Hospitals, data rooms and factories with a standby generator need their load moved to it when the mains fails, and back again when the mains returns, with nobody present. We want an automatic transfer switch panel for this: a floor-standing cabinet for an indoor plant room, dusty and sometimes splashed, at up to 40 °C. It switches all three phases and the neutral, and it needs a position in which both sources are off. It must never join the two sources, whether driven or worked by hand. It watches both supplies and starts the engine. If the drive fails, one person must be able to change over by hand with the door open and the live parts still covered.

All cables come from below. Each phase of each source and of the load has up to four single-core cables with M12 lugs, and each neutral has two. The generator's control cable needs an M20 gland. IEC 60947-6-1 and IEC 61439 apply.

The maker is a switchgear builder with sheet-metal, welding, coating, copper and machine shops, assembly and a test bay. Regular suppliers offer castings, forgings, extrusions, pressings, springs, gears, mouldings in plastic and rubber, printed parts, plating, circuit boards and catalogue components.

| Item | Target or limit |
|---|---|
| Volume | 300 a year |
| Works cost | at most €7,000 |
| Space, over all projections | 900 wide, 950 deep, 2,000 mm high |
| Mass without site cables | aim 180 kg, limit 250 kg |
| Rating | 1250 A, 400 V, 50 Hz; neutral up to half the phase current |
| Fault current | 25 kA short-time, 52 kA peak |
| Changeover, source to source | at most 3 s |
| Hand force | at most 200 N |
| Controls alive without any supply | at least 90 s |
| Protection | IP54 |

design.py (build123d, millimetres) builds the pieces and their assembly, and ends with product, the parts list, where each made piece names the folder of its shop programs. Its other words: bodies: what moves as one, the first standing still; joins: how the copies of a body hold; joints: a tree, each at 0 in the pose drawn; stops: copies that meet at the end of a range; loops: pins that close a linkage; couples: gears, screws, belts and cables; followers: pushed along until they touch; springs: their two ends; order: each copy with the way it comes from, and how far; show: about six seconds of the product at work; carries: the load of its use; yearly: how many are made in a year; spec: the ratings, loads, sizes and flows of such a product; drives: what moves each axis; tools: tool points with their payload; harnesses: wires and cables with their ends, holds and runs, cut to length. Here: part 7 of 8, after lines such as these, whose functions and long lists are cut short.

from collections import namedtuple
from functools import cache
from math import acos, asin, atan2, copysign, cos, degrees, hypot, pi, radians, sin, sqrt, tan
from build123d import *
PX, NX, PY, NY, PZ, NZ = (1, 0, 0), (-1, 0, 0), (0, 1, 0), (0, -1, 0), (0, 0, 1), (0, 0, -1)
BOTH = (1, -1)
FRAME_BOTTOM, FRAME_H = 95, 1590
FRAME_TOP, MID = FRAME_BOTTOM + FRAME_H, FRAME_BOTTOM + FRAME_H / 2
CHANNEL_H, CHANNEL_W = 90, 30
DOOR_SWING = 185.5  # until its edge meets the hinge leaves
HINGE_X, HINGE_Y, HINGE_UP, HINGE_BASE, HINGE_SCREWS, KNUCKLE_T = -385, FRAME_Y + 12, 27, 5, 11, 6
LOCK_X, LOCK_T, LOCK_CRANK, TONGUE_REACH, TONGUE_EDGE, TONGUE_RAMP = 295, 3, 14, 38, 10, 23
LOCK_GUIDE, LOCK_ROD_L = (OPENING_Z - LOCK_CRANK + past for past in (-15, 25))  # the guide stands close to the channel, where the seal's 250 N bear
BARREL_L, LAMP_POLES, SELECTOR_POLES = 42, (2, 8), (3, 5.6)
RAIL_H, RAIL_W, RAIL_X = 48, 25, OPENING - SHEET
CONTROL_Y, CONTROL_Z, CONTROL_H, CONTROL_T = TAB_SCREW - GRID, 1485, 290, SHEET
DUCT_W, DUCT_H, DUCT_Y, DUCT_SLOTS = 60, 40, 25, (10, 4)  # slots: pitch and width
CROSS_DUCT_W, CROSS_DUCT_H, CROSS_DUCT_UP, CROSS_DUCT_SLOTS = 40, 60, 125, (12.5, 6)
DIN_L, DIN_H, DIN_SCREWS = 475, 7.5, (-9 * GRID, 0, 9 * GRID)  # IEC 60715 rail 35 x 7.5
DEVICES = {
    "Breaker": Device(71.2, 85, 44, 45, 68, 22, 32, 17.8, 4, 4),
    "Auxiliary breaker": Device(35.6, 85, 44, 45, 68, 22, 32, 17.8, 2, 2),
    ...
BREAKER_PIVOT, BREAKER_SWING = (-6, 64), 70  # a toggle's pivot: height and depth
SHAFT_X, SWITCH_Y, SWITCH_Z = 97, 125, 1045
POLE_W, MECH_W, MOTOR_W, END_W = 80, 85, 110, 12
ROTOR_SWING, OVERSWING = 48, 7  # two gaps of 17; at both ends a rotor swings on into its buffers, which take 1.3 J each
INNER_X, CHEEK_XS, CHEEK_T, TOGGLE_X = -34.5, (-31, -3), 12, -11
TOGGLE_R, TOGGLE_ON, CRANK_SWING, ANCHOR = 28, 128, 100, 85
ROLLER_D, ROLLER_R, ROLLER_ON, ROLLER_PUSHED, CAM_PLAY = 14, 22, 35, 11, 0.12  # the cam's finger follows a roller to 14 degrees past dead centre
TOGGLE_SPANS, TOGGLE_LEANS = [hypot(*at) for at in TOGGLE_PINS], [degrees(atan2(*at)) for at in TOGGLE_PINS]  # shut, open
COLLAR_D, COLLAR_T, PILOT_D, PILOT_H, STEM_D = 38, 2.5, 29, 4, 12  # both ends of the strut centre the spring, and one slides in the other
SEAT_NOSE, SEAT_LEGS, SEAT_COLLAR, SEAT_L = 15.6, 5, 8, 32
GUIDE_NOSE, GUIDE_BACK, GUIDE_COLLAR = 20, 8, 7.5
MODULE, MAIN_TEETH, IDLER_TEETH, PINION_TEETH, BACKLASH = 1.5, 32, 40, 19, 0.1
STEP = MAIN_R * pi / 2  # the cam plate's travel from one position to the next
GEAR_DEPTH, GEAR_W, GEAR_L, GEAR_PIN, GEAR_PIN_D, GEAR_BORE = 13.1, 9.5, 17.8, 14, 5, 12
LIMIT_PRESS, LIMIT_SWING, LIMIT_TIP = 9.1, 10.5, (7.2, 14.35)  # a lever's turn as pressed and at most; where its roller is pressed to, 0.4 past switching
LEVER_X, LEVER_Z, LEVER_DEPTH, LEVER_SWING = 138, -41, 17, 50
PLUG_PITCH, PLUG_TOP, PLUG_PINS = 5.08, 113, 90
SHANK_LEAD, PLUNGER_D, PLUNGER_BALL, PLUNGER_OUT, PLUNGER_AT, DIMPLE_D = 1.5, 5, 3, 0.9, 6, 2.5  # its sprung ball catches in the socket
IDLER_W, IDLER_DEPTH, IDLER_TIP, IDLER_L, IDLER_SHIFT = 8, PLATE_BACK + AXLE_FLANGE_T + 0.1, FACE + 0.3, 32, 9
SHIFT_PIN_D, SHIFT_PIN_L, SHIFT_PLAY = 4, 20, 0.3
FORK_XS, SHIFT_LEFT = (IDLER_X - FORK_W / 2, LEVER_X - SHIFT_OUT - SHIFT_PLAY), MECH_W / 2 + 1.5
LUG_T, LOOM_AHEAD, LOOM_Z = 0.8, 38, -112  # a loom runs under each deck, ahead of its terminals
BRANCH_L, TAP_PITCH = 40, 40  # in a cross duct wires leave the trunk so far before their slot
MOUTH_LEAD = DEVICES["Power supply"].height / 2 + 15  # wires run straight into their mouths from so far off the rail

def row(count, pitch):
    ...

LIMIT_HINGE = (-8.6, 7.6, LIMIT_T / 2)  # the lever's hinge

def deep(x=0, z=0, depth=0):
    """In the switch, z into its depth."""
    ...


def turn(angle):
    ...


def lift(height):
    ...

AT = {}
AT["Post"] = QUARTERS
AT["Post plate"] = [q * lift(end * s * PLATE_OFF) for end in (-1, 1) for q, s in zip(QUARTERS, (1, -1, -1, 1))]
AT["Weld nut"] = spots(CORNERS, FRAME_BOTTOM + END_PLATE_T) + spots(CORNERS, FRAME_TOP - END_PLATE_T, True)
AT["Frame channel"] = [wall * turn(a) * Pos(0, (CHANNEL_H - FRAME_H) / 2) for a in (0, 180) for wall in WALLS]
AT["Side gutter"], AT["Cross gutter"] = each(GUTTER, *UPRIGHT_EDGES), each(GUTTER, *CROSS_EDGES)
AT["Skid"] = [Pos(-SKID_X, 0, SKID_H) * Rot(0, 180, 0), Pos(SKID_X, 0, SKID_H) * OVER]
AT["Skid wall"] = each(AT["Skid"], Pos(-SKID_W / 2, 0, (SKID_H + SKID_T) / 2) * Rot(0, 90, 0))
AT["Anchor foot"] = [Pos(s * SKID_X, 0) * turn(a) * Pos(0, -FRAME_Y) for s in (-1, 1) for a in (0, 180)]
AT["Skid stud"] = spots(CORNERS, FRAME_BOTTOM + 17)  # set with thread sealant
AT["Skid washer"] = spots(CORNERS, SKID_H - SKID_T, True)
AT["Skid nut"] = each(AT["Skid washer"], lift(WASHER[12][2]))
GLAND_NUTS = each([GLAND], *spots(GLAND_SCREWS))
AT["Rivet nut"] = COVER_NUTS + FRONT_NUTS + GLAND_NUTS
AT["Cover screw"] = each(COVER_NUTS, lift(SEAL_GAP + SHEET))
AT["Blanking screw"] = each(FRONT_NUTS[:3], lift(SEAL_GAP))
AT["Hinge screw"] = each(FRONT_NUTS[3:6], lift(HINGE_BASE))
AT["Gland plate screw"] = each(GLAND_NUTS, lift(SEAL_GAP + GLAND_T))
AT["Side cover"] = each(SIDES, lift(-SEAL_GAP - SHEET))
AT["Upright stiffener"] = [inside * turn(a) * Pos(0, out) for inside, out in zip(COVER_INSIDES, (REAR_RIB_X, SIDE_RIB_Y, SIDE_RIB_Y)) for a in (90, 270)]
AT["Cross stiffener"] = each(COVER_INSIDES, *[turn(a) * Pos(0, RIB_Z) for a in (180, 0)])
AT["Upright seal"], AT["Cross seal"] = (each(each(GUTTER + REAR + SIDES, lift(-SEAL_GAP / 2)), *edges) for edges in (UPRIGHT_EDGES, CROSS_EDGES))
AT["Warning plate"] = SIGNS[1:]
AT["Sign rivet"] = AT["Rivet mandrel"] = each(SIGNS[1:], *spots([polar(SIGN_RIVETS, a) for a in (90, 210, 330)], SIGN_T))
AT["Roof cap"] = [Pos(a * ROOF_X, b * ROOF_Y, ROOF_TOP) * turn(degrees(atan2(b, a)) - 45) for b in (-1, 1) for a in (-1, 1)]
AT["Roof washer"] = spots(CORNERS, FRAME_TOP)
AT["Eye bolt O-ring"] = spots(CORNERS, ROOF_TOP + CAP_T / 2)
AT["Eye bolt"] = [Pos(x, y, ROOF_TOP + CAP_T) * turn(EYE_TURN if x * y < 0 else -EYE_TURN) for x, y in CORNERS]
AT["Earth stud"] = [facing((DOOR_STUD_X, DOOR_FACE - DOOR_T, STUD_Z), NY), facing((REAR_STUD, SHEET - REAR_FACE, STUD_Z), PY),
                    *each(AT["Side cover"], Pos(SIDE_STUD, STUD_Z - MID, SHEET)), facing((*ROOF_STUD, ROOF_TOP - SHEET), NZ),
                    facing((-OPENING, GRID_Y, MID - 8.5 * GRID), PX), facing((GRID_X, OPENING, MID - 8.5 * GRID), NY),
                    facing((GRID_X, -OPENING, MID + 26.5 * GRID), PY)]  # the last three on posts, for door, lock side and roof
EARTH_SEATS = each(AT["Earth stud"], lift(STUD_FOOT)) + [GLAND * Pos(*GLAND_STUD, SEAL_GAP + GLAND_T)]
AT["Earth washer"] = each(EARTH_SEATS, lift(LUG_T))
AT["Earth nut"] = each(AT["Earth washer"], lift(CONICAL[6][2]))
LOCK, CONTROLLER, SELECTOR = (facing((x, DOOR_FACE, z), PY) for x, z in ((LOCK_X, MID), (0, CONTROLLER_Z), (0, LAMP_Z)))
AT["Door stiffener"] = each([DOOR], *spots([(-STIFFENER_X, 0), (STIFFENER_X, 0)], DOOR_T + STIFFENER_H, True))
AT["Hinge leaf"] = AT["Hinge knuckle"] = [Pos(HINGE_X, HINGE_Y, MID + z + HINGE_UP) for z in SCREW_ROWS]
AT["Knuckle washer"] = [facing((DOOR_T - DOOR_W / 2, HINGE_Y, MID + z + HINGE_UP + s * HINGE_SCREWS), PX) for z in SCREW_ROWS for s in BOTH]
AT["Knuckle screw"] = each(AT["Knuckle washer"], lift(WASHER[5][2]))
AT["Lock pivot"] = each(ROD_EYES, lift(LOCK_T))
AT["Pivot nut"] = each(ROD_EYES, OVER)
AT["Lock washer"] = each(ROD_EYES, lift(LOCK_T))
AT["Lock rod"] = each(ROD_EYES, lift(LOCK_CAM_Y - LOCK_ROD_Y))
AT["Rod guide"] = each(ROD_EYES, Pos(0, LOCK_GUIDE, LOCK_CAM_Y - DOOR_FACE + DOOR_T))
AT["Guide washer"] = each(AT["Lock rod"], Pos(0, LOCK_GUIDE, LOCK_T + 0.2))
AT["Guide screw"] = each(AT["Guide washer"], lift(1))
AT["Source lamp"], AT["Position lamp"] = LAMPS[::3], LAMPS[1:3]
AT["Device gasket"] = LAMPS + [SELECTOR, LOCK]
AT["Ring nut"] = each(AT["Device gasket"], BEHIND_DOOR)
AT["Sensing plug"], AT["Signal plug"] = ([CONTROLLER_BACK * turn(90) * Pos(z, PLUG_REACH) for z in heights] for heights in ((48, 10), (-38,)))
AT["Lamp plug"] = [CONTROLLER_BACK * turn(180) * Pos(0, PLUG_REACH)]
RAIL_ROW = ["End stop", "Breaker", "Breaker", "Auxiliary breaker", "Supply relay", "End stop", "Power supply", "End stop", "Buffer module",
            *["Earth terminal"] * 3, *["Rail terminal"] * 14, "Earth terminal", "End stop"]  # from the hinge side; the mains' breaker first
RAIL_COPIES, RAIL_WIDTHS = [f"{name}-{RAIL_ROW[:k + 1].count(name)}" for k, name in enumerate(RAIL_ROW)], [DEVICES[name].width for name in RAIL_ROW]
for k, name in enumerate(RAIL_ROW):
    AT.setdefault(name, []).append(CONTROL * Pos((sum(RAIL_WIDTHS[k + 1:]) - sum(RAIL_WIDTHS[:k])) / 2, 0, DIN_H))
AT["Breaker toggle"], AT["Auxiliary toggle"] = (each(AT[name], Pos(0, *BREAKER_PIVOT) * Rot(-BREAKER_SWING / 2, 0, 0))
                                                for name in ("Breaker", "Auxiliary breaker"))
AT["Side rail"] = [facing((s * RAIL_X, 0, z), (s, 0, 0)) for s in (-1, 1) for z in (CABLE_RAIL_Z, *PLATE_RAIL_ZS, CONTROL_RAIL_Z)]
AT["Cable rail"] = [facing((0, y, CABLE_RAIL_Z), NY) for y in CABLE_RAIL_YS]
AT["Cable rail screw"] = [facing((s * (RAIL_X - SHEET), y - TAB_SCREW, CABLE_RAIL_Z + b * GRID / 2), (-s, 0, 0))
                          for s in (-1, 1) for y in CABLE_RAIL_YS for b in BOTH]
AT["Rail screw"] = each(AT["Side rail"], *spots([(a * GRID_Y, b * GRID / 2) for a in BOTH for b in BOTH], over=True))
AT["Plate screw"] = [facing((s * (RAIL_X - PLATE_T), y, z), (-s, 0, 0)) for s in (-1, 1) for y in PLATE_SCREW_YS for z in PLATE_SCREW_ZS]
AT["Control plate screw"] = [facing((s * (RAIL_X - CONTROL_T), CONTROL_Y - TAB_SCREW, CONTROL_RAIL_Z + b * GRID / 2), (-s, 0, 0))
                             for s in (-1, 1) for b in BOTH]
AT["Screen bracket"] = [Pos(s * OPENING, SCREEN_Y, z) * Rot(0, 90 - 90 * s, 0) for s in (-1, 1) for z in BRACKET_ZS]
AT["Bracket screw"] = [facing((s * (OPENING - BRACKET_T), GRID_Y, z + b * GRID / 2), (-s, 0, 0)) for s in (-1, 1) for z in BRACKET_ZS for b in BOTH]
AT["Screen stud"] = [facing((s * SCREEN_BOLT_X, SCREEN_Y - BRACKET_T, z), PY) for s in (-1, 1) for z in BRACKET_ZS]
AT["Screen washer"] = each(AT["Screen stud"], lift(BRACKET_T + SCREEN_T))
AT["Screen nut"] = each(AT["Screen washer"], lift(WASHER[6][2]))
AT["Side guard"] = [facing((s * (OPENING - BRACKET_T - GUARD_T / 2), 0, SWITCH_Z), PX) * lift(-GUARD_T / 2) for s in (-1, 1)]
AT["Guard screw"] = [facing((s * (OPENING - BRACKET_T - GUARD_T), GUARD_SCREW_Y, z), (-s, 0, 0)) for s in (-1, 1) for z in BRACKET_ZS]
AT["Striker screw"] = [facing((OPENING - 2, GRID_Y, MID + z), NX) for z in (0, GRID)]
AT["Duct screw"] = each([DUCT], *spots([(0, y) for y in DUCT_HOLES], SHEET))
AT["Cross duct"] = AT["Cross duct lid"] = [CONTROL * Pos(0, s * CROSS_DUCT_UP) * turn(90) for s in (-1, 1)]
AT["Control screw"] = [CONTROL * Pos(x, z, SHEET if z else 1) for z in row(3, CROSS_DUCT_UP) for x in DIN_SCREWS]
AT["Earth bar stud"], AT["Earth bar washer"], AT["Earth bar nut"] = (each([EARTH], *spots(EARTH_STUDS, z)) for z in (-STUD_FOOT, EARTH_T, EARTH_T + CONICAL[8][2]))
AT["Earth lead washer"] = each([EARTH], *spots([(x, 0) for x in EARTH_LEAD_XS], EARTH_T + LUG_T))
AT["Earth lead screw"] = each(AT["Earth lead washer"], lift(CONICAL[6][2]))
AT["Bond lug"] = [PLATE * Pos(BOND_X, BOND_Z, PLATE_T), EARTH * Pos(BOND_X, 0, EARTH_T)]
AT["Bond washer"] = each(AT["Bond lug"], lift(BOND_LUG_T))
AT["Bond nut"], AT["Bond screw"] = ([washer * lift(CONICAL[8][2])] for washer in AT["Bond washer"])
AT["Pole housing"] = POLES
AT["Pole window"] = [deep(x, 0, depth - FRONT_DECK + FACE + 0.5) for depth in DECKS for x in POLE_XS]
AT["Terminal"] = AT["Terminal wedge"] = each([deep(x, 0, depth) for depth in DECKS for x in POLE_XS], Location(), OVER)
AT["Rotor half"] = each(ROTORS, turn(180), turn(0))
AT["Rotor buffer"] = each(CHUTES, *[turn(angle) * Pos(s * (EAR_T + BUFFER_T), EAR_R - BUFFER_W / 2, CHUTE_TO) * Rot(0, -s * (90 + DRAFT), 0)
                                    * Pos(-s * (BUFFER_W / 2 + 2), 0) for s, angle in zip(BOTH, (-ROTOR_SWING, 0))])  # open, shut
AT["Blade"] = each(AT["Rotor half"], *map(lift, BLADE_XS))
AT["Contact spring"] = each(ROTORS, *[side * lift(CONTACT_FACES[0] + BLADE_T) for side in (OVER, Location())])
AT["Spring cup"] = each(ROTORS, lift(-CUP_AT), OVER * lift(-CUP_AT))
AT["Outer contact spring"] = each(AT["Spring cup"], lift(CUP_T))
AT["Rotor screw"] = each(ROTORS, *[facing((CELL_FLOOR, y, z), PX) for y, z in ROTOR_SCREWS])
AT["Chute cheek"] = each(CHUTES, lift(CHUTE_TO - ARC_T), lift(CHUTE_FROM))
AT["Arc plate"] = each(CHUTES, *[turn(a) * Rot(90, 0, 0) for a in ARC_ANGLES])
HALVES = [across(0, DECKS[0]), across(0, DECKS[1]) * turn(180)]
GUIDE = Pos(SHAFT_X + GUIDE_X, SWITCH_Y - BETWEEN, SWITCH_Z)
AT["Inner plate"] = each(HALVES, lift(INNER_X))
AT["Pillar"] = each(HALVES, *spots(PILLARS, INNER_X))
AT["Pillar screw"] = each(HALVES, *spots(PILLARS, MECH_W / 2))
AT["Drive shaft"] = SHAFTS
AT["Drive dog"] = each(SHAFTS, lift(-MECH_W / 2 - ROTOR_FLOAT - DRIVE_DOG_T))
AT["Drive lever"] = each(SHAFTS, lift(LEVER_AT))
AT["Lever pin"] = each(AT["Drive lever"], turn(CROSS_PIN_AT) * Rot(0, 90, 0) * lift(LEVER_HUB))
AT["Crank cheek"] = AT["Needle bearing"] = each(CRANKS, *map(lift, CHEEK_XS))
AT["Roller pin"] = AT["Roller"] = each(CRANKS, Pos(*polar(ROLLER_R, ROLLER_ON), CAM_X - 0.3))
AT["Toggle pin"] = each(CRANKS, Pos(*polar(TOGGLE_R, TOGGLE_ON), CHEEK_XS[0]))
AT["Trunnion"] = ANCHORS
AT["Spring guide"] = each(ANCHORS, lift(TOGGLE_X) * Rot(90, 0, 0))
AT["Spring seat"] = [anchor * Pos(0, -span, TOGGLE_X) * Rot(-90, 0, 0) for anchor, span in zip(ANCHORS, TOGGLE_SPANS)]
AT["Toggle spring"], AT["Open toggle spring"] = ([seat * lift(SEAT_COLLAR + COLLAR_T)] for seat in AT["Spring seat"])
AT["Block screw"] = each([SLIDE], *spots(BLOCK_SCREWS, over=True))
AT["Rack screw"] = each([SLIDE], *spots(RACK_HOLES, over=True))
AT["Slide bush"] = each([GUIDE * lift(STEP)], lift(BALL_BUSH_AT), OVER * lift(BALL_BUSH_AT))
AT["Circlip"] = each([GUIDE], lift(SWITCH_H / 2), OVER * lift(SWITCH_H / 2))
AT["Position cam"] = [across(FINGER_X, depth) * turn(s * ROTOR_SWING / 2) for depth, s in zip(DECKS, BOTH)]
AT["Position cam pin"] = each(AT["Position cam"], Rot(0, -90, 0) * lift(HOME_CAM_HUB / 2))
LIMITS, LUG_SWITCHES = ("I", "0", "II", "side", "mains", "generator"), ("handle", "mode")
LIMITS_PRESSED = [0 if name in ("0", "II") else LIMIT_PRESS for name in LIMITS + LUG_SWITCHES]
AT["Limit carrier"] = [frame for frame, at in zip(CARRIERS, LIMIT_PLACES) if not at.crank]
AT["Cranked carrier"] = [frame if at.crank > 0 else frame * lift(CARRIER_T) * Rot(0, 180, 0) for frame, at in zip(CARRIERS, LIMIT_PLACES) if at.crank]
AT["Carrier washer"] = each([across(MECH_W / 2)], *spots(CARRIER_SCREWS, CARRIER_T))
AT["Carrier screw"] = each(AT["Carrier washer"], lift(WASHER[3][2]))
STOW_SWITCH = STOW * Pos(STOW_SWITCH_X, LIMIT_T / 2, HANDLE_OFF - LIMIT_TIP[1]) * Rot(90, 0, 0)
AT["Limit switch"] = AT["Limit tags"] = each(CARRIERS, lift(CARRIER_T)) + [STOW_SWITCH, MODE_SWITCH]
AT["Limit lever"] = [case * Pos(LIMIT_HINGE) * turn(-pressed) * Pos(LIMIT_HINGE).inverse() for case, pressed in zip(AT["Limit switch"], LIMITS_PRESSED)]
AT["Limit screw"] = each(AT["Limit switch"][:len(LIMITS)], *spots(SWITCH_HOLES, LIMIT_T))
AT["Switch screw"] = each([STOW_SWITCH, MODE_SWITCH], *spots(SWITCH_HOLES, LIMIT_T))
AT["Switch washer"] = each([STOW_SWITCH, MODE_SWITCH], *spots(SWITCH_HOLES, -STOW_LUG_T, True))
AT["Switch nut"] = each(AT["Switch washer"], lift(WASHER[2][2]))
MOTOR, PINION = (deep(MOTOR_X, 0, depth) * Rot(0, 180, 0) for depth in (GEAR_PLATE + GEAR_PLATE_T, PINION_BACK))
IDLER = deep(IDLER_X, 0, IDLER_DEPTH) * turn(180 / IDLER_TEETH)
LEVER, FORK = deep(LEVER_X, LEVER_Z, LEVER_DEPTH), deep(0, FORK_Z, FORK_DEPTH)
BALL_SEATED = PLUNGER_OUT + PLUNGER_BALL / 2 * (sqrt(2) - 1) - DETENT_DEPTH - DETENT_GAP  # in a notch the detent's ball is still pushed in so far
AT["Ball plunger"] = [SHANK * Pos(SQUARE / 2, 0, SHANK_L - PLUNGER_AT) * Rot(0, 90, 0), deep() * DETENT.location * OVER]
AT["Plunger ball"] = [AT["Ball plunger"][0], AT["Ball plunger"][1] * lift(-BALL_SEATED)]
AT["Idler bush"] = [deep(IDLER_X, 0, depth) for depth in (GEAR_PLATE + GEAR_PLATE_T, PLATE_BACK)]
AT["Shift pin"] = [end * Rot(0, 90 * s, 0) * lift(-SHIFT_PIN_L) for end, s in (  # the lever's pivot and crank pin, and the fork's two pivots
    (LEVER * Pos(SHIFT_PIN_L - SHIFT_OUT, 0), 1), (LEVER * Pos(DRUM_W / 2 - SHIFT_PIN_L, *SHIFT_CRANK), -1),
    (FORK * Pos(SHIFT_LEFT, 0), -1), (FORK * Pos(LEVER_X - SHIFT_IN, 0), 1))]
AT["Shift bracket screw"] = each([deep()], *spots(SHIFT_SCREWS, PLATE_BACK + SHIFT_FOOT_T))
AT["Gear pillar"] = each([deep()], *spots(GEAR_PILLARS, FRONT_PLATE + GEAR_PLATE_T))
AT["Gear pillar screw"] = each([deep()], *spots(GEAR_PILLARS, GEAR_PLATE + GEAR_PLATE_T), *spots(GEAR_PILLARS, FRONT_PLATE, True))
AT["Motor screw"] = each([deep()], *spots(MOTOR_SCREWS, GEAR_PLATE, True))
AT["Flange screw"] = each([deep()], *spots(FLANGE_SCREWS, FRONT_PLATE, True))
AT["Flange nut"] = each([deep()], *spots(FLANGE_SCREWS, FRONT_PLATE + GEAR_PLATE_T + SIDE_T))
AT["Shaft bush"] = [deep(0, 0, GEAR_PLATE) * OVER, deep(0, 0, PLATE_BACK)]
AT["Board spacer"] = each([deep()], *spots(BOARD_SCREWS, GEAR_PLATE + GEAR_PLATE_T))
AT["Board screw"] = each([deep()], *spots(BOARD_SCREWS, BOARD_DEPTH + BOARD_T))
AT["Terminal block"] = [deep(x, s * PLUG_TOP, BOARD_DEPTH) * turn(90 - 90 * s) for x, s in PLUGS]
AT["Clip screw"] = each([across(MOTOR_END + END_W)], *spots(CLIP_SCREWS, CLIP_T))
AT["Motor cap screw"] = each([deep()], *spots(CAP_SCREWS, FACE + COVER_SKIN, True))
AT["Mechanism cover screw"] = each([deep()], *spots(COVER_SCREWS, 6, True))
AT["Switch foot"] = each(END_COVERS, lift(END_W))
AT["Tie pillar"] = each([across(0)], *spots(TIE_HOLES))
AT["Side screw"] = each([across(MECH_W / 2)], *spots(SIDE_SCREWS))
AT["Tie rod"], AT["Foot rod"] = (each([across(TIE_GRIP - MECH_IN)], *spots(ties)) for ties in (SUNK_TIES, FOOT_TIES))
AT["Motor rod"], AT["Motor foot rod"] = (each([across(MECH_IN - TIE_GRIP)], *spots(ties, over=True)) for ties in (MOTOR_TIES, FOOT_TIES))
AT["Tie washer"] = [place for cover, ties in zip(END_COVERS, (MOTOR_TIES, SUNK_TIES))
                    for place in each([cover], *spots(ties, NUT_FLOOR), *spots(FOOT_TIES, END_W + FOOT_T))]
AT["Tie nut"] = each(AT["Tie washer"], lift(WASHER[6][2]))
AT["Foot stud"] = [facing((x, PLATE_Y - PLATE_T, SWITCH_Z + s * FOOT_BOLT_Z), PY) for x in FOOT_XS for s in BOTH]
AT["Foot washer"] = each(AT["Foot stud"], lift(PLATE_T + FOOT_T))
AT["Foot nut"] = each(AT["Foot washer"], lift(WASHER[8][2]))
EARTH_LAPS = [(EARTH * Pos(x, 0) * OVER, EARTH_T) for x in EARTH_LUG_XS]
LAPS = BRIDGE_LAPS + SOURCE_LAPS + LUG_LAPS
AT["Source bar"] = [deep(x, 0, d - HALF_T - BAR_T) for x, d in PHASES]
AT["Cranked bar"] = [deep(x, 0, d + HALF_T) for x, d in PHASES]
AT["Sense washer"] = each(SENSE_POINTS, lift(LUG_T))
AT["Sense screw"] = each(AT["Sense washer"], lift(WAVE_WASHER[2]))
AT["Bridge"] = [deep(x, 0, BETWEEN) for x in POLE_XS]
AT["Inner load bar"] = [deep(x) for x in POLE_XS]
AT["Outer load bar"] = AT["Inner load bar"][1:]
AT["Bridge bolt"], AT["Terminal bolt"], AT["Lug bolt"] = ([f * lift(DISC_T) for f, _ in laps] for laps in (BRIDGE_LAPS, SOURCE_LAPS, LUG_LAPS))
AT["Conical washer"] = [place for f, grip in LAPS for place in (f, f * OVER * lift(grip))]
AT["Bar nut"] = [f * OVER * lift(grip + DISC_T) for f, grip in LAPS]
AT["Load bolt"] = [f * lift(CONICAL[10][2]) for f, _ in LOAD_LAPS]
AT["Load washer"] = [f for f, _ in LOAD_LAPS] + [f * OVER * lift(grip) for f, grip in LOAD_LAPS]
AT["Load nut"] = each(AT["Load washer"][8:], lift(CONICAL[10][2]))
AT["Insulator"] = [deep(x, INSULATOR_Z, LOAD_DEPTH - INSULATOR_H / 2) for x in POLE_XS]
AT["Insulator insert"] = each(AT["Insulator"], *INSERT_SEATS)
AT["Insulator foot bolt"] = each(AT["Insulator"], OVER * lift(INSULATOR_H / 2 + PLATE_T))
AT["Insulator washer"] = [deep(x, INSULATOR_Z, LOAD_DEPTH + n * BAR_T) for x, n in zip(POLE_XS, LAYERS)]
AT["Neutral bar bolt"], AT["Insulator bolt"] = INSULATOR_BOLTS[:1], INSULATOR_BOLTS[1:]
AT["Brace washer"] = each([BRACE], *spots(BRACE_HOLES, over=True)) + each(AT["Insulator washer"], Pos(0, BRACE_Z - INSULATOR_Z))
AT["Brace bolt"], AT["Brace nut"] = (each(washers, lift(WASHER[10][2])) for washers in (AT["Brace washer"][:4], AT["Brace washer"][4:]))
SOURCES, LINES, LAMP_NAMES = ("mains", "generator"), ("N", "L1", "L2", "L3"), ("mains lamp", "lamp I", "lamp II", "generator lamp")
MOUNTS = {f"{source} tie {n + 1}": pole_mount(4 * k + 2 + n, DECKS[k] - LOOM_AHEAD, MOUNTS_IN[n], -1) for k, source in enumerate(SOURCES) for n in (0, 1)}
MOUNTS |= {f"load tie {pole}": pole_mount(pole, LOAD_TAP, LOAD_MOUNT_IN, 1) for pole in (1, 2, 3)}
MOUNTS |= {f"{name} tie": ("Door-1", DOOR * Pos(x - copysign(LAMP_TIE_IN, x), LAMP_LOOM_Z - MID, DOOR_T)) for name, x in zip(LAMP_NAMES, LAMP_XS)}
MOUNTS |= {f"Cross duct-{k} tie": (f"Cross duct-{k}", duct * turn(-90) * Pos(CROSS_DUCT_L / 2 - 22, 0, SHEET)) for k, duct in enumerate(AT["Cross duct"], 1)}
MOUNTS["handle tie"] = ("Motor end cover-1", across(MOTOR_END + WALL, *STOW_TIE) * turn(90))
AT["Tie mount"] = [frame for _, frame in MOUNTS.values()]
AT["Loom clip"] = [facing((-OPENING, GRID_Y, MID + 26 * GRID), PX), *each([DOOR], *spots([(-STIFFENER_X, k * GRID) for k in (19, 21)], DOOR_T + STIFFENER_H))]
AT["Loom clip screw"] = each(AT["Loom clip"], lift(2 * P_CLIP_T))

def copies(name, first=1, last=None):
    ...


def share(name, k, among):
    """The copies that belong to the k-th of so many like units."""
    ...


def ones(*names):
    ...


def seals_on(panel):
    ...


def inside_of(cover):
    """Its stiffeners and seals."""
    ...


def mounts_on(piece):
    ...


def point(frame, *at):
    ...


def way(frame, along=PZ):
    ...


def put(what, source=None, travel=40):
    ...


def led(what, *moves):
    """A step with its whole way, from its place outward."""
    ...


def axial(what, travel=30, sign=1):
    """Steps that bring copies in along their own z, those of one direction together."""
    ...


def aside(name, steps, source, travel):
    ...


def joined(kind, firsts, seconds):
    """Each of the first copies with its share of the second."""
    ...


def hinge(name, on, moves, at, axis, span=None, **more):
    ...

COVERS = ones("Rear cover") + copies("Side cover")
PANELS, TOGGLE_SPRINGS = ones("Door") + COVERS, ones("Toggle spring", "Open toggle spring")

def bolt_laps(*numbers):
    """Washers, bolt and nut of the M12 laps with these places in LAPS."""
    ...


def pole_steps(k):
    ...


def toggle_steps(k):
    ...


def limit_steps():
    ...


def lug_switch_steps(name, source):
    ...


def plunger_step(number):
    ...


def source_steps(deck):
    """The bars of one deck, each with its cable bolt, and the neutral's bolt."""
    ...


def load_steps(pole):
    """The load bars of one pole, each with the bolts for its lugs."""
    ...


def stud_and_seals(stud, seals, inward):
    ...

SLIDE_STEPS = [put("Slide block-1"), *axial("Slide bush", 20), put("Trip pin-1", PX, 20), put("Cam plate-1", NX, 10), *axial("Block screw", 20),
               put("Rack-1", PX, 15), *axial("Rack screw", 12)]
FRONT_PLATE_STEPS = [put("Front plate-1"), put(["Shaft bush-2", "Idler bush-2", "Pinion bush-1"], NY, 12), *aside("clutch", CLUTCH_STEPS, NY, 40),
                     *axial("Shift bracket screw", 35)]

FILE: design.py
GEAR_STEPS = [
    put("Gear plate-1"), *axial(ones("Shaft bush", "Idler bush"), 12), put(copies("Gear pillar"), PY, 10), *axial(share("Gear pillar screw", 0, 2), 15),
    put(ones("Gearbox", "Gearmotor", "Gearmotor shaft"), NY), *axial("Motor screw"), put("Pinion-1", PY, 30), put("Main gear-1", PY, 30),
    *aside("front plate", FRONT_PLATE_STEPS, PY, 45), *axial(share("Gear pillar screw", 1, 2), 15), put("Main shaft-1", PY, 45), put("Gear pin-1", PZ, 110),
    *axial("Board spacer", 10), *aside("board", [put("Motor board-1"), put(copies("Terminal block"), PY, 10)], NY, 170), *axial("Board screw", 10),
    put("Motor cap-1", PY, 60), *axial("Motor cap screw", 12), put("Motor fascia-1", way(LEVER * Rot(LEVER_SWING / 2, 0, 0), NZ), 30)]
CLIP_STEPS = [put("Handle clip-1"), *lug_switch_steps("handle", way(STOW_SWITCH))]
END_COVER_STEPS = [put("Motor end cover-1"), *aside("handle clip", CLIP_STEPS, PX, 15), *axial("Clip screw", 45), *axial(mounts_on("Motor end cover"), 10)]
HANDLE_STEPS = [put("Handle shank-1"), put("Handle-1", NX, 30), plunger_step(1)]
SWITCH_STEPS = [
    put("Motor side plate-1"), *axial("Flange nut", 10), *toggle_steps(0), *toggle_steps(1), put("Mechanism frame-1", NX, 95),
    *aside("slide", SLIDE_STEPS, NX, 100), put("Guide rod-1", PZ, 210), *axial("Circlip", 10), put("Trip finger-1", PZ, 20),
    put(copies("Tie pillar"), NX, 85), *axial("Side screw", 15),
    *aside("pole side plate", [put("Pole side plate-1"), put("Slide pad-1", PX, 10)], NX, 15), put(copies("Drive dog"), NX, 10),
    put(copies("Tie rod") + copies("Foot rod"), NX, 20), *[step for k in range(8) for step in pole_steps(k)], put("End cover-1", NX, 30),
    put("Switch foot-2", NX, 20), *axial(copies("Tie washer", 5), 20), *axial(copies("Tie nut", 5), 20),
    put(copies("Position cam"), PX, 15), *axial("Position cam pin", 22), *limit_steps(),
    *aside("motor unit", GEAR_STEPS, PY, 210), *axial("Flange screw", 12),  # now the drive is run and its switches are set, while all lies open
    put(copies("Motor rod") + copies("Motor foot rod"), PX, 20), put("Motor housing-1", PX, 140), *aside("motor end cover", END_COVER_STEPS, PX, 30),
    put("Switch foot-1", PX, 20), *axial(copies("Tie washer", 1, 4), 20), *axial(copies("Tie nut", 1, 4), 20),
    put("Mechanism cover-1", PY), *axial("Mechanism cover screw", 15), put("Service lid-1", PY, 10), *aside("handle", HANDLE_STEPS, PX, 25),
    put(copies("Bridge"), PZ, 60), *bolt_laps(0, 1, 2, 3), *bolt_laps(4, 5, 6, 7), *source_steps(0), *source_steps(1),
    *[led(copies(f"Sense {part}", 7, 8), (0, 22, 0), (0, 0, -150)) for part in ("washer", "screw")], *axial(mounts_on("Pole housing"), 10)]
DOOR_STEPS = [
    put("Door-1"), put(copies("Rod guide"), NY, 20), put(copies("Door stiffener"), NY, 30), *stud_and_seals(1, seals_on("Door-1"), NY),
    *[put([f"Hinge leaf-{k}", f"Hinge knuckle-{k}"], NX, 15) for k in (1, 2, 3)], *axial("Knuckle washer"), *axial("Knuckle screw"),
    *axial("Device gasket", 10), put(ones("Lock housing", "Lock handle"), PY), put(ones("Selector body", "Selector knob"), PY, 60),
    put(copies("Source lamp") + copies("Position lamp"), PY, 60),
    *axial("Ring nut", 45), put(ones("Controller", "Controller gasket", "Signal plug", "Lamp plug") + copies("Sensing plug"), PY, 70),
    put("Controller clamp-1", NY, 70), put(mounts_on("Door"), NY, 70)]
TOGGLES = dict(zip(copies("Breaker") + ones("Auxiliary breaker"), copies("Breaker toggle") + ones("Auxiliary toggle")))
CONTROL_STEPS = [put("Control plate-1"), put(ones("DIN rail") + copies("Cross duct"), PY), *axial("Control screw", 80), put(mounts_on("Cross duct"), PY, 70),
                 *[put([copy, TOGGLES[copy]] if copy in TOGGLES else copy, PX, DIN_L) for copy in RAIL_COPIES]]  # each snaps on from the front
PLATE_STEPS = [put("Mounting plate-1"), put(copies("Foot stud"), NY, 25), put("Bond stud-1", PY, 25),
               *[step for k in range(4) for step in aside(f"insulator {k + 1}", [
                   put(share("Insulator insert", k, 4)), put(share("Insulator", k, 4), NY, 60)], NY, 90)], *axial("Insulator foot bolt")]
LOAD_STEPS = [put("Bar brace-1"), *[step for pole in range(4) for step in load_steps(pole)],
              *axial("Brace washer", 10), *axial("Brace bolt", 45), *axial("Brace nut")]
# Handle and insulators are moulded round their inserts, not pushed over them; the lock's parts go on with the door open;
# washers, nuts and screws that hold a ring lug go on after it
ORDER = [
    # The welded frame, on its skids
    put("Floor-1"), put(copies("Post plate", 1, 4), PZ), put(copies("Weld nut", 1, 4), PZ), put(copies("Post"), PZ),
    *[step for k in range(5, 9) for step in aside(f"post head {k - 4}", [put(f"Post plate-{k}"), put(f"Weld nut-{k}", NZ)], PZ, 30)],
    *axial("Frame channel", 50, -1), put(copies("Side gutter"), PY), put(copies("Cross gutter"), PY), *axial("Rivet nut", 20), *axial("Skid stud", 30, -1),
    *[step for k in (0, 1) for step in aside(f"skid {k + 1}", [
        put(share("Skid", k, 2)), put(share("Skid wall", k, 2), NZ), put(share("Anchor foot", k, 2), NZ, 90)], NZ, 40)],
    *[led(share(name, k, 2), (0, 0, -30), (0, s * 50, 0)) for name in ("Skid washer", "Skid nut") for k, s in enumerate((-1, 1))],
    *aside("gland plate", [put("Gland plate-1"), put(ones("Gland plate stud", "Gland seal"), NZ), put("Gland O-ring-1", PZ),
                           put(ones("Cable gland", "Gland plug"), PZ), put("Gland nut-1", NZ)], PZ, FRAME_H + 20),
    *axial("Gland plate screw"),
    *axial(copies("Earth stud", 6)), *axial(copies("Earth washer", 6)), *axial(copies("Earth nut", 6)), *axial("Earth bar stud"),
    led("Earth bar-1", (0, 25, 0), (800, 0, 0)), *axial("Earth bar washer"), *axial("Earth bar nut"), *axial("Earth lead washer"), *axial("Earth lead screw"),
    *bolt_laps(*range(len(LAPS) - len(EARTH_LAPS), len(LAPS))),
    # Rails, switch and load bars; the switch hangs in a sling under its bridges until its feet sit on their studs
    *axial("Side rail", 40, -1), *axial("Rail screw"), led(copies("Cable rail"), (0, 0, 70), (0, 700, 0)),
    *[led(share("Cable rail screw", k, 2), (s * 60, 0, 0), (0, -20, 0), (0, 0, 70), (0, 720, 0)) for k, s in enumerate(BOTH)],
    *aside("mounting plate", PLATE_STEPS, PZ, 800), *axial("Plate screw"),
    *axial("Bond lug"), *axial("Bond washer"), *axial("Bond nut"), *axial("Bond screw"),
    *aside("switch", SWITCH_STEPS, PY, 600), *axial("Foot washer", 20), *axial("Foot nut", 20),
    *aside("load bars", LOAD_STEPS, NY, 450), *axial(copies("Load washer", 1, 8), 10), *axial("Load bolt", 45),
    *[led(what, (0, 0, -24), (-POLE_W / 2, 0, 0), (0, 0, 80)) for what in (copies("Load washer", 9), copies("Load nut"))],
    *axial("Insulator washer", 10), *axial("Insulator bolt"), *axial("Neutral bar bolt"), *axial(copies("Sense washer", 9)), *axial(copies("Sense screw", 9)),
    # Control gear
    *aside("control gear", CONTROL_STEPS, PZ, 400), *axial("Control plate screw"),
    led("Duct-1", (0, 0, -50), (0, 150, 0), (50, 0, 0), (0, 300, 0)), *axial("Duct screw", 25),
    led("Duct lid-1", (8, 0, 0), (0, 0, -10), (0, 450, 0)), put("Cross duct lid-1", PY, 400),
    # Screen, door, covers and roof
    *[step for bracket, stud in zip(copies("Screen bracket"), copies("Screen stud"))
      for step in aside(f"{bracket} with its stud", [put(bracket), put(stud, NY, 20)], PY, 280)],
    *axial("Bracket screw"), *[led(guard, (s * 18, 0, 0), (0, 0, CHANNEL_H), (0, 450, 0)) for guard, s in zip(copies("Side guard"), BOTH)],
    *axial("Guard screw"), led("Screen-1", (0, 25, 0), (4, 0, CHANNEL_H), (0, 280, 0)), *axial("Screen washer"), *axial("Screen nut"),
    put("Striker-1", NX), *axial("Striker screw"),
    *aside("door", DOOR_STEPS, PY, 80), *axial("Hinge screw"), *axial("Blanking screw"),
    *[step for name in ("Loom clip", "Loom clip screw")
      for step in (led(ones(name), (40, 0, 0), (0, -70, 0), (0, 0, 400)), led(copies(name, 2), (0, -70, 0), (0, 0, 400)))],
    led("Cross duct lid-2", (0, 20, 0), (0, 0, 200)),
    *[led(what, (0, -60, 0), (0, 0, 900)) for what in (*ones("Lock cam", "Cam washer", "Cam screw"), copies("Lock washer"))],
    *[led(f"Lock rod-{k + 1}", (0, 0, -2 * s * LOCK_CRANK), (0, -40, 0), (-150, 0, 0)) for k, s in enumerate(BOTH)],
    *[led(copies(name), (0, -60, 0), (0, 0, FRAME_H)) for name in ("Lock pivot", "Guide washer", "Guide screw")],
    *[led(f"Pivot nut-{k + 1}", (0, 6, 0), (0, 0, s * 40), (-s * 28, 0, 0), (0, -60, 0), (0, 0, 900)) for k, s in enumerate(BOTH)],
    *[step for k, (inward, outward) in enumerate(((PX, NX), (NX, PX))) for step in aside(f"side cover {k + 1}", [
        put(f"Side cover-{k + 1}"), *stud_and_seals(k + 3, inside_of(f"Side cover-{k + 1}"), inward), put(f"Warning plate-{k + 1}", outward),
        *[put(list(pair), outward) for pair in zip(share("Sign rivet", k, 2), share("Rivet mandrel", k, 2))]], outward, 40)],
    *aside("rear cover", [put("Rear cover-1"), *stud_and_seals(2, inside_of("Rear cover-1"), PY), put("Warning label-1", NY)], NY, 40),
    *axial("Cover screw"), *axial("Roof washer"), *aside("roof", [put("Roof-1"), *stud_and_seals(5, ones("Roof seal"), NZ)], PZ, 40),
    *axial("Roof cap"), *axial("Eye bolt O-ring"), *axial("Eye bolt"),
]

WALL_POSTS = ((1, 2), (3, 1), (2, 4), (4, 3))
# The switch's screws and rods are set with thread locker, where no lock nut or spring washer holds them.
# Contacts, gears, rack, slide pad, struts and cam tracks are greased.
JOINS = [
    # MIG seams on frame and skids, closed and ground flush where a seal crosses them; the gutter is stitch welded and its seam sealed;
    # projection-welded nuts, capacitor-discharge studs, spot-welded stiffeners
    *joined("weld", copies("Post plate"), copies("Post") * 2), *joined("weld", copies("Weld nut"), copies("Post plate")),
    *joined("weld", copies("Frame channel"), [f"Post-{k}" for pair in WALL_POSTS * 2 for k in pair]),
    *joined("weld", copies("Frame channel", 5), [f"Post plate-{k + 4}" for pair in WALL_POSTS for k in pair]),
    *joined("weld", copies("Side gutter") + copies("Cross gutter"), copies("Post", 3) + copies("Frame channel")[3::4]),
    *joined("weld", copies("Side gutter") * 2, copies("Cross gutter")),
    *joined("weld", copies("Frame channel", 1, 4) + copies("Post plate", 1, 4), ones("Floor")), *joined("weld", copies("Skid wall"), copies("Skid")),
    *joined("weld", copies("Anchor foot"), copies("Skid")), *joined("weld", copies("Anchor foot"), copies("Skid wall")),
    *joined("weld", PANELS + ones("Roof") + [f"Post-{k}" for k in (3, 4, 2, 1, 2)], copies("Earth stud") + copies("Earth bar stud")),
    ["Gland plate stud-1", "Gland plate-1", "press"],  # self-clinching
    *joined("press", copies("Foot stud") + ones("Bond stud"), ones("Mounting plate")),
    *joined("weld", copies("Rod guide") + copies("Door stiffener"), ones("Door")), *joined("weld", copies("Flange nut"), ones("Motor side plate")),
    *joined("weld", copies("Upright stiffener") + copies("Cross stiffener"), COVERS * 2),
    *joined("crimp", copies("Rivet nut"), [host for k, (a, b) in enumerate(WALL_POSTS, 1)
                                           for host in [f"Post-{a}"] * 3 + [f"Post-{b}"] * 3 + [f"Frame channel-{k + 4}", f"Frame channel-{k}"]]
            + ones("Floor") * len(GLAND_NUTS)),
    *joined("glue", copies("Upright seal") + copies("Cross seal"), PANELS * 2),
    *joined("glue", ones("Roof seal", "Gland seal", "Warning label", "Motor fascia"), ones("Roof", "Gland plate", "Rear cover", "Motor cap")),
    *joined("glue", copies("Pole window"), copies("Pole housing")), *joined("glue", copies("Tie mount"), [host for host, _ in MOUNTS.values()]),
    *joined("glue", copies("Rotor buffer"), copies("Pole housing")), *joined("glue", copies("Slide bush"), ones("Slide block")),
    ["Slide pad-1", "Pole side plate-1", "glue"],
    *joined("press", copies("Arc plate"), copies("Chute cheek")[::2]), *joined("press", copies("Arc plate"), copies("Chute cheek")[1::2]),
    *joined("press", copies("Pillar"), copies("Inner plate")), *joined("press", copies("Screen stud"), copies("Screen bracket")),
    *joined("press", copies("Roller pin"), copies("Crank cheek")), *joined("press", copies("Toggle pin"), copies("Crank cheek")),
    *joined("press", copies("Needle bearing"), copies("Crank cheek")),
    *joined("press", ones("Trip pin", "Trip finger", "Gland plug"), ones("Slide block", "Trip pin", "Cable gland")),
    *joined("press", copies("Shaft bush") + copies("Idler bush") + ones("Pinion bush"), ones("Gear plate", "Front plate") * 2 + ones("Front plate")),
    *joined("press", copies("Shift pin"), ones("Mode lever", "Shift fork")), ["Detent insert-1", "Shift bracket-1", "press"],
    *joined("press", copies("Position cam pin") * 2, copies("Position cam") + copies("Drive shaft")),
    ["Service lid-1", "Mechanism cover-1", "snap"],
    *joined("solder", copies("Terminal block"), ones("Motor board")), ["Handle-1", "Handle clip-1", "snap"], ["Handle-1", "Handle shank-1", "overmould"],
    *joined("press", copies("Spring guide") + copies("Lever pin") * 2 + ones("Gear pin") * 2,
            copies("Trunnion") + copies("Drive lever") + copies("Drive shaft") + ones("Main gear", "Main shaft")),
    ["Controller clamp-1", "Controller-1", "snap"], *joined("overmould", copies("Insulator"), copies("Insulator insert")),
    *joined("clamp", copies("End stop"), ones("DIN rail")), *joined("crimp", copies("Rivet mandrel"), copies("Sign rivet")),
]

BODIES = {
    "frame": ones("Floor"),  # with the handle, which comes out of its clip to turn the main shaft by its socket
    "door": ones("Door", "Earth stud", "Earth washer", "Earth nut", "Lock housing", "Controller", "Controller gasket", "Controller clamp", "Signal plug",
                 "Lamp plug", "Selector body") + sum(seals_on("Door-1"), []) + mounts_on("Door") + copies("Loom clip", 2) + copies("Loom clip screw", 2)
    + [copy for name in ("Door stiffener", "Hinge knuckle", "Knuckle washer", "Knuckle screw", "Rod guide", "Guide washer", "Guide screw", "Sensing plug",
                         "Source lamp", "Position lamp", "Device gasket", "Ring nut") for copy in copies(name)],
    "lock": ones("Lock handle", "Lock cam", "Cam washer", "Cam screw") + copies("Lock pivot") + copies("Pivot nut") + copies("Lock washer"),
    "upper rod": ["Lock rod-1"], "lower rod": ["Lock rod-2"], "selector": ones("Selector knob"),
    "mode lever": ones("Mode lever") + share("Shift pin", 0, 2), "fork": ones("Shift fork") + share("Shift pin", 1, 2), "detent": ["Plunger ball-2"],
    "main shaft": ones("Main shaft", "Main gear", "Gear pin"), "idler": ones("Idler gear"), "motor shaft": ones("Gearmotor shaft", "Pinion"),
    "slide": ones("Cam plate", "Rack", "Slide block", "Trip pin", "Trip finger") + copies("Rack screw") + copies("Block screw") + copies("Slide bush"),
    **{f"lever {name}": [f"Limit lever-{k + 1}"] for k, name in enumerate(LIMITS + LUG_SWITCHES)},
}
IDLER_TURN = -180 * MAIN_TEETH / IDLER_TEETH  # from I to II

JOINTS = [
    hinge("changeover", "frame", "main shaft", point(deep(depth=GEAR_DEPTH)), NY, [0, 180]),  # I, 0 at 90, II at 180
    {"name": "idler", "type": "turn-slide", "on": "frame", "moves": "idler", "at": point(IDLER), "axis": list(NY),
     "range": {"slide": [0, IDLER_SHIFT], "turn": [IDLER_TURN, 0]}},
    hinge("motor", "frame", "motor shaft", point(MOTOR), NY),
    {"name": "cam slide", "type": "slide", "on": "frame", "moves": "slide", "at": point(GUIDE, 0, 0, STEP), "axis": list(NZ), "range": [0, 2 * STEP]},
    *[hinge(f"limit {name}", "frame", f"lever {name}", point(frame, *LIMIT_HINGE), way(frame, NZ), [-pressed, LIMIT_SWING - pressed])
      for name, frame, pressed in zip(LIMITS + LUG_SWITCHES, AT["Limit switch"], LIMITS_PRESSED)],
    hinge("auto manual", "frame", "mode lever", point(LEVER), NX, [0, LEVER_SWING], holds_by=["Plunger ball-2", "Mode lever-1"]),
    hinge("fork", "frame", "fork", point(FORK, FORK_XS[1], 0), PX),
    {"name": "detent", "type": "slide", "on": "frame", "moves": "detent", "at": point(AT["Plunger ball"][1]), "axis": way(AT["Plunger ball"][1], NZ),
     "range": [-BALL_SEATED, PLUNGER_OUT - BALL_SEATED]},
    hinge("door", "frame", "door", [HINGE_X, HINGE_Y, MID + HINGE_UP], PZ, [0, DOOR_SWING], after={"lock": 90}, holds_by="hand"),
    hinge("lock", "door", "lock", point(LOCK), PY, [0, 90], holds_by=ones("Lock housing", "Lock handle")),
    *[hinge(name, "lock", name, point(frame, 0, 0, LOCK_T / 2), PY) for name, frame in zip(("upper rod", "lower rod"), AT["Lock rod"])],
    hinge("selector", "door", "selector", point(SELECTOR), PY, [-45, 45], holds_by=ones("Selector body", "Selector knob")),
]
for name, (breaker, toggle), frame in zip((*SOURCES, "auxiliary"), TOGGLES.items(), AT["Breaker toggle"] + AT["Auxiliary toggle"]):
    BODIES[f"{name} breaker"] = [toggle]
    JOINTS.append(hinge(f"{name} breaker", "frame", f"{name} breaker", point(frame), NX, [0, BREAKER_SWING], holds_by=[breaker, toggle]))
LOOPS = [{"between": [name, "door"], "type": "slot", "at": point(frame, 0, LOCK_GUIDE, LOCK_T / 2), "axis": list(PY), "along": list(PZ)}
         for name, frame in zip(("upper rod", "lower rod"), AT["Lock rod"])]
LOOPS.append({"between": ["fork", "mode lever"], "type": "slot", "at": point(AT["Shift pin"][1], 0, 0, SHIFT_PIN_L - 3), "axis": list(PX), "along": list(PZ)})
TRIPS = ones("Trip pin") * 3 + ones("Trip finger") + copies("Position cam") + ones("Handle", "Mode lever")
FOLLOWERS = [{"joint": f"limit {name}", "between": [f"Limit lever-{k + 1}", trip], "toward": -1}
             for k, (name, trip) in enumerate(zip(LIMITS + LUG_SWITCHES, TRIPS))]
FOLLOWERS += [{"joint": "idler.slide", "between": ones("Idler gear", "Shift fork"), "pushed": True},
              {"joint": "detent", "between": ["Plunger ball-2", "Mode lever-1"], "toward": -1}]
STOPS = [{"joint": "cam slide", "at": 0, "between": ["Cam plate-1", "Tie pillar-1"]},
         {"joint": "cam slide", "at": 2 * STEP, "between": ["Cam plate-1", "Tie pillar-2"]},
         *[{"joint": "auto manual", "at": at, "between": ["Shift pin-2", "Shift bracket-1"]} for at in (0, LEVER_SWING)],
         {"joint": "door", "at": DOOR_SWING, "between": ["Door-1", "Hinge leaf-2"]}]
SPRINGS = []
for k, source in enumerate(SOURCES):
    of = lambda *names: [copy for name in names for copy in share(name, k, 2)]
    contacts, crank, guide, seat = (f"{source} {part}" for part in ("contacts", "crank", "spring guide", "spring seat"))
    axis, back = ((NX, PX), (PX, NX))[k]  # the mains opens and the generator shuts as the joints rise
    eye, top = AT["Spring seat"][k], AT["Spring guide"][k]
    # the blades float along the axis in their rotors, and the roller turns on its pin
    BODIES |= {contacts: of("Drive shaft", "Drive dog", "Drive lever", "Lever pin", "Rotor half", "Blade", "Contact spring", "Outer contact spring",
                            "Spring cup", "Rotor screw", "Position cam", "Position cam pin"),
               crank: of("Crank cheek", "Needle bearing", "Roller pin", "Toggle pin", "Roller"),
               guide: of("Trunnion", "Spring guide"), seat: of("Spring seat") + [TOGGLE_SPRINGS[k]]}
    JOINTS += [hinge(contacts, "frame", contacts, point(HALVES[k]), axis, [0, ROTOR_SWING]),
               hinge(crank, "frame", crank, point(HALVES[k], 0, 0, TOGGLE_X), axis, [0, CRANK_SWING], holds_by=[TOGGLE_SPRINGS[k], *of("Spring guide")]),
               hinge(guide, "frame", guide, point(top), back, [0, TOGGLE_LEANS[1] - TOGGLE_LEANS[0]]),
               {"name": seat, "type": "slide", "on": guide, "moves": seat, "at": point(eye, 0, 0, SEAT_L - 5), "axis": way(eye),
                "range": [TOGGLE_SPANS[k] - TOGGLE_SPANS[1] - CAM_PLAY, TOGGLE_SPANS[k] - ANCHOR + TOGGLE_R + 0.5]}]
    # the cam pushes a crank past dead centre; from there its spring throws crank, strut and contacts
    FOLLOWERS += [{"joint": crank, "between": of("Roller") + ones("Cam plate"), "pushed": True},
                  {"joint": guide, "between": of("Spring guide", "Toggle pin"), "pushed": True},
                  {"joint": seat, "between": of("Spring seat", "Toggle pin"), "toward": -1},
                  {"joint": contacts, "between": of("Drive lever", "Roller pin"), "pushed": True}]
    STOPS += [{"joint": contacts, "at": k * ROTOR_SWING, "between": [of("Rotor half")[0], of("Rotor buffer")[1]]},  # shut
              {"joint": contacts, "at": (1 - k) * ROTOR_SWING, "between": [of("Rotor half")[1], of("Rotor buffer")[0]]}]  # open
    SPRINGS.append({"copy": TOGGLE_SPRINGS[k], "from": [seat, point(eye, 0, 0, SEAT_COLLAR + COLLAR_T)], "to": [guide, point(top, 0, 0, GUIDE_COLLAR + COLLAR_T)]})


# ==== Wiring
# Supplies and what they feed:
#   mains and generator, each 400/230 V 1250 A: site cables on the source bars; the load leaves on the load bars
#   sensing, 2 x 400 V 6 A: ring lugs on the source bars, through Breaker-1 and Breaker-2 to the controller
#   control, 230 V 1 A: L1 and N of the healthy source, through the supply relay to the power supply
#   auxiliary, 230 V 6 A: L1 and N of the load bars, through the auxiliary breaker to terminals for the generator's charger and heater
#   24 V 5 A: from the power supply to the buffer module, and through the rail terminals to the motor board
#   buffered 24 V 0.3 A (CONTROL): to the controller with its lamps and to the board's relay coils; it outlasts a motor start, and 2 minutes of outage
#   gearmotor, 24 V 3.2 A: through the motor board's stall protector, reversing relays and ready relay; the limit switches cut the reversing relays' coils
#   READY: through mode switch and handle switch to the ready relay and to the controller, which raises its alarm without it
#   AT_I, AT_0, AT_II: to the controller and its lamps, when the slide is there and the contacts of both decks have finished their stroke
#   engine start: a dry contact of the controller that is shut at rest, so that the generator starts even with the buffer empty
#   earth: from the earth bar to frame, mounting plate, gland plate, two covers and the rail's terminals; on to door, roof, third cover,
#     power supply and mechanism

def ring(copy, size, frame, out):
    return {"on": copy, "by": f"ring M{size}", "at": point(frame), "out": list(out), "row": way(frame)}


def screw_lug(name, number, size, out):
    return ring(f"{name}-{number}", size, AT[name.replace("screw", "washer")][number - 1] * lift(-LUG_T), out)


def stud_lug(number, out):
    return ring((copies("Earth stud") + ones("Gland plate stud"))[number - 1], 6, EARTH_SEATS[number - 1], out)


def wire_ends(copy, frame, pitch, by="ferrule"):
    """A row of wire ends along the frame's x, which leave along its y."""
    return {"on": copy, "by": by, "at": point(frame), "out": way(frame, PY), "row": way(frame, PX), "pitch": pitch}


def pads(reference, out):
    return {"board": "Motor board-1", "ref": reference, "out": list(out)}


def block_mouths(number, first, last):
    """These poles of a terminal block on the motor board."""
    middle = sum(row(6, PLUG_PITCH)[pole - 1] for pole in (first, last)) / 2
    return wire_ends(f"Terminal block-{number}", AT["Terminal block"][number - 1] * Pos(middle, 0, -5), PLUG_PITCH)


def plug_mouths(name, number, plug):
    return wire_ends(f"{name}-{number}", AT[name][number - 1] * lift(5), plug[1])


def barrel_mouths(copy, frame, poles):
    return wire_ends(copy, frame * Pos(0, 6, 6 - BARREL_L), poles[1])


def rail_mouths(side):
    """Every wire mouth at the top (side 1) or the bottom (-1) of the rail's devices, from the hinge side."""
    for name, copy in zip(RAIL_ROW, RAIL_COPIES):
        kind, frame = DEVICES[name], AT[name][copies(name).index(copy)]
        for pole, x in enumerate(row(kind.top if side > 0 else kind.bottom, kind.pitch), 1):
            yield f"{copy} pole {pole}", wire_ends(copy, frame * Pos(-x, side * kind.height / 2, kind.mouth) * turn(90 - 90 * side), kind.pitch)


def terminal(net):
    return f"Rail terminal-{TERMINAL_NETS.index(net) + 1} pole 1"


def breakout(at, along=PX):
    return {"at": list(at), "along": list(along)}


def ties(bundle, *names):
    """Holds on these tie mounts, for a bundle of that diameter."""
    return {name: {"tie": copy, **breakout(point(frame, 0, 0, 4.5 + bundle / 2), way(frame, PX))}
            for copy, (name, (_, frame)) in zip(copies("Tie mount"), MOUNTS.items()) if name in names}


def dressed(*via, **more):
    return {"via": list(via), "dressed": True, **more}


def wire(net, start, end, kind, amps=0):
    """An end without a pin's number has one pin only."""
    colour = "green-yellow" if net == "PE" else "blue" if net.endswith(" N") else "grey" if net == "0V" else "black"
    return [net, *[name if "." in name else name + ".1" for name in (start, end)], f"{kind} {colour}", amps]


def bar_lead(net, end, amps):
    """Ahead of its breaker a lead is a sheathed single core, short-circuit-proof to IEC 61439-1 table 4."""
    return {"kind": "1x1.5 cable", "d": 4.2, "from": net, "to": end, "cores": [[net, "1", "1", "blue" if net.endswith(" N") else "black", amps]]}


def harness(name, after, **parts):
    return {"name": name, "after": after, "ends": {}, "holds": {}, "runs": [], "wires": [], **parts}


def along_duct(loom, duct, side):
    """Leads the loom on from the tie at a cross duct's end; each wire leaves by the slot nearest to its mouth."""
    wired = {end.split(".")[0] for entry in loom["wires"] for end in entry[1:3]} | {lead["to"] for lead in loom.get("cables", ())}
    tap, pitch = f"{duct} tie", CROSS_DUCT_SLOTS[0]
    loom["holds"] |= ties(20, tap)
    reached, y, z = loom["holds"][tap]["at"]
    for name, end in rail_mouths(side):
        if name in wired:
            mouth = Vector(end["at"])
            slot = pitch * round(mouth.X / pitch)
            if slot - BRANCH_L >= reached + TAP_PITCH:
                reached, before, tap = slot - BRANCH_L, tap, f"tap for {name}"
                loom["holds"][tap] = breakout((reached, y, z))
                loom["runs"].append(dressed(before, 0, tap, **{"in": duct}))
            lane = CROSS_Y + mouth.X - slot  # neighbours in one slot lie over each other
            loom["ends"][name] = end
            loom["runs"].append(dressed(tap, 0, [slot, lane, z], [slot, lane, z - side * (CROSS_DUCT_W / 2 + 8)],
                                        [mouth.X, mouth.Y, CONTROL_Z + side * MOUTH_LEAD], name))


DUCT_X, LOOM_LEVEL, CROSS_Y = DUCT_H / 2 - RAIL_X, SWITCH_Z + LOOM_Z, CONTROL_Y + CROSS_DUCT_H / 2
SIGNALS = ("GO_I", "GO_0", "GO_II", "AT_I", "AT_0", "AT_II")
SUPPLY_NETS = ("+24V", "0V", "CONTROL")
TERMINAL_NETS = (*SUPPLY_NETS, "READY", *SIGNALS, "engine start", "start common", "auxiliary N", "auxiliary L1")
SWITCH_NETS = {**{name: ("COILS", f"SLIDE_{name}", f"OFF_{name}") for name in LIMITS[:3]},  # common, open and shut at rest
               "side": ("SEEK_0", "SEEK_DOWN", "SEEK_UP"), "mains": ("0V", "MAINS_HOME"), "generator": ("MAINS_HOME", "BOTH_HOME"),
               "handle": ("AUTO", "READY"), "mode": ("COILS", "AUTO")}
MOTOR_AMPS = 3.2
# 24 V and 400 V share the ducts, so all wires there are insulated for 600 V
EARTH_WIRE, AUXILIARY_WIRE, PANEL_WIRE, DOOR_WIRE, LAMP_WIRE = "1.5 mm2 600 V", "1 mm2 600 V", "0.75 mm2 600 V", "0.75 mm2 600 V flex", "0.5 mm2"
IN_DUCT = {"in": "Duct-1"}
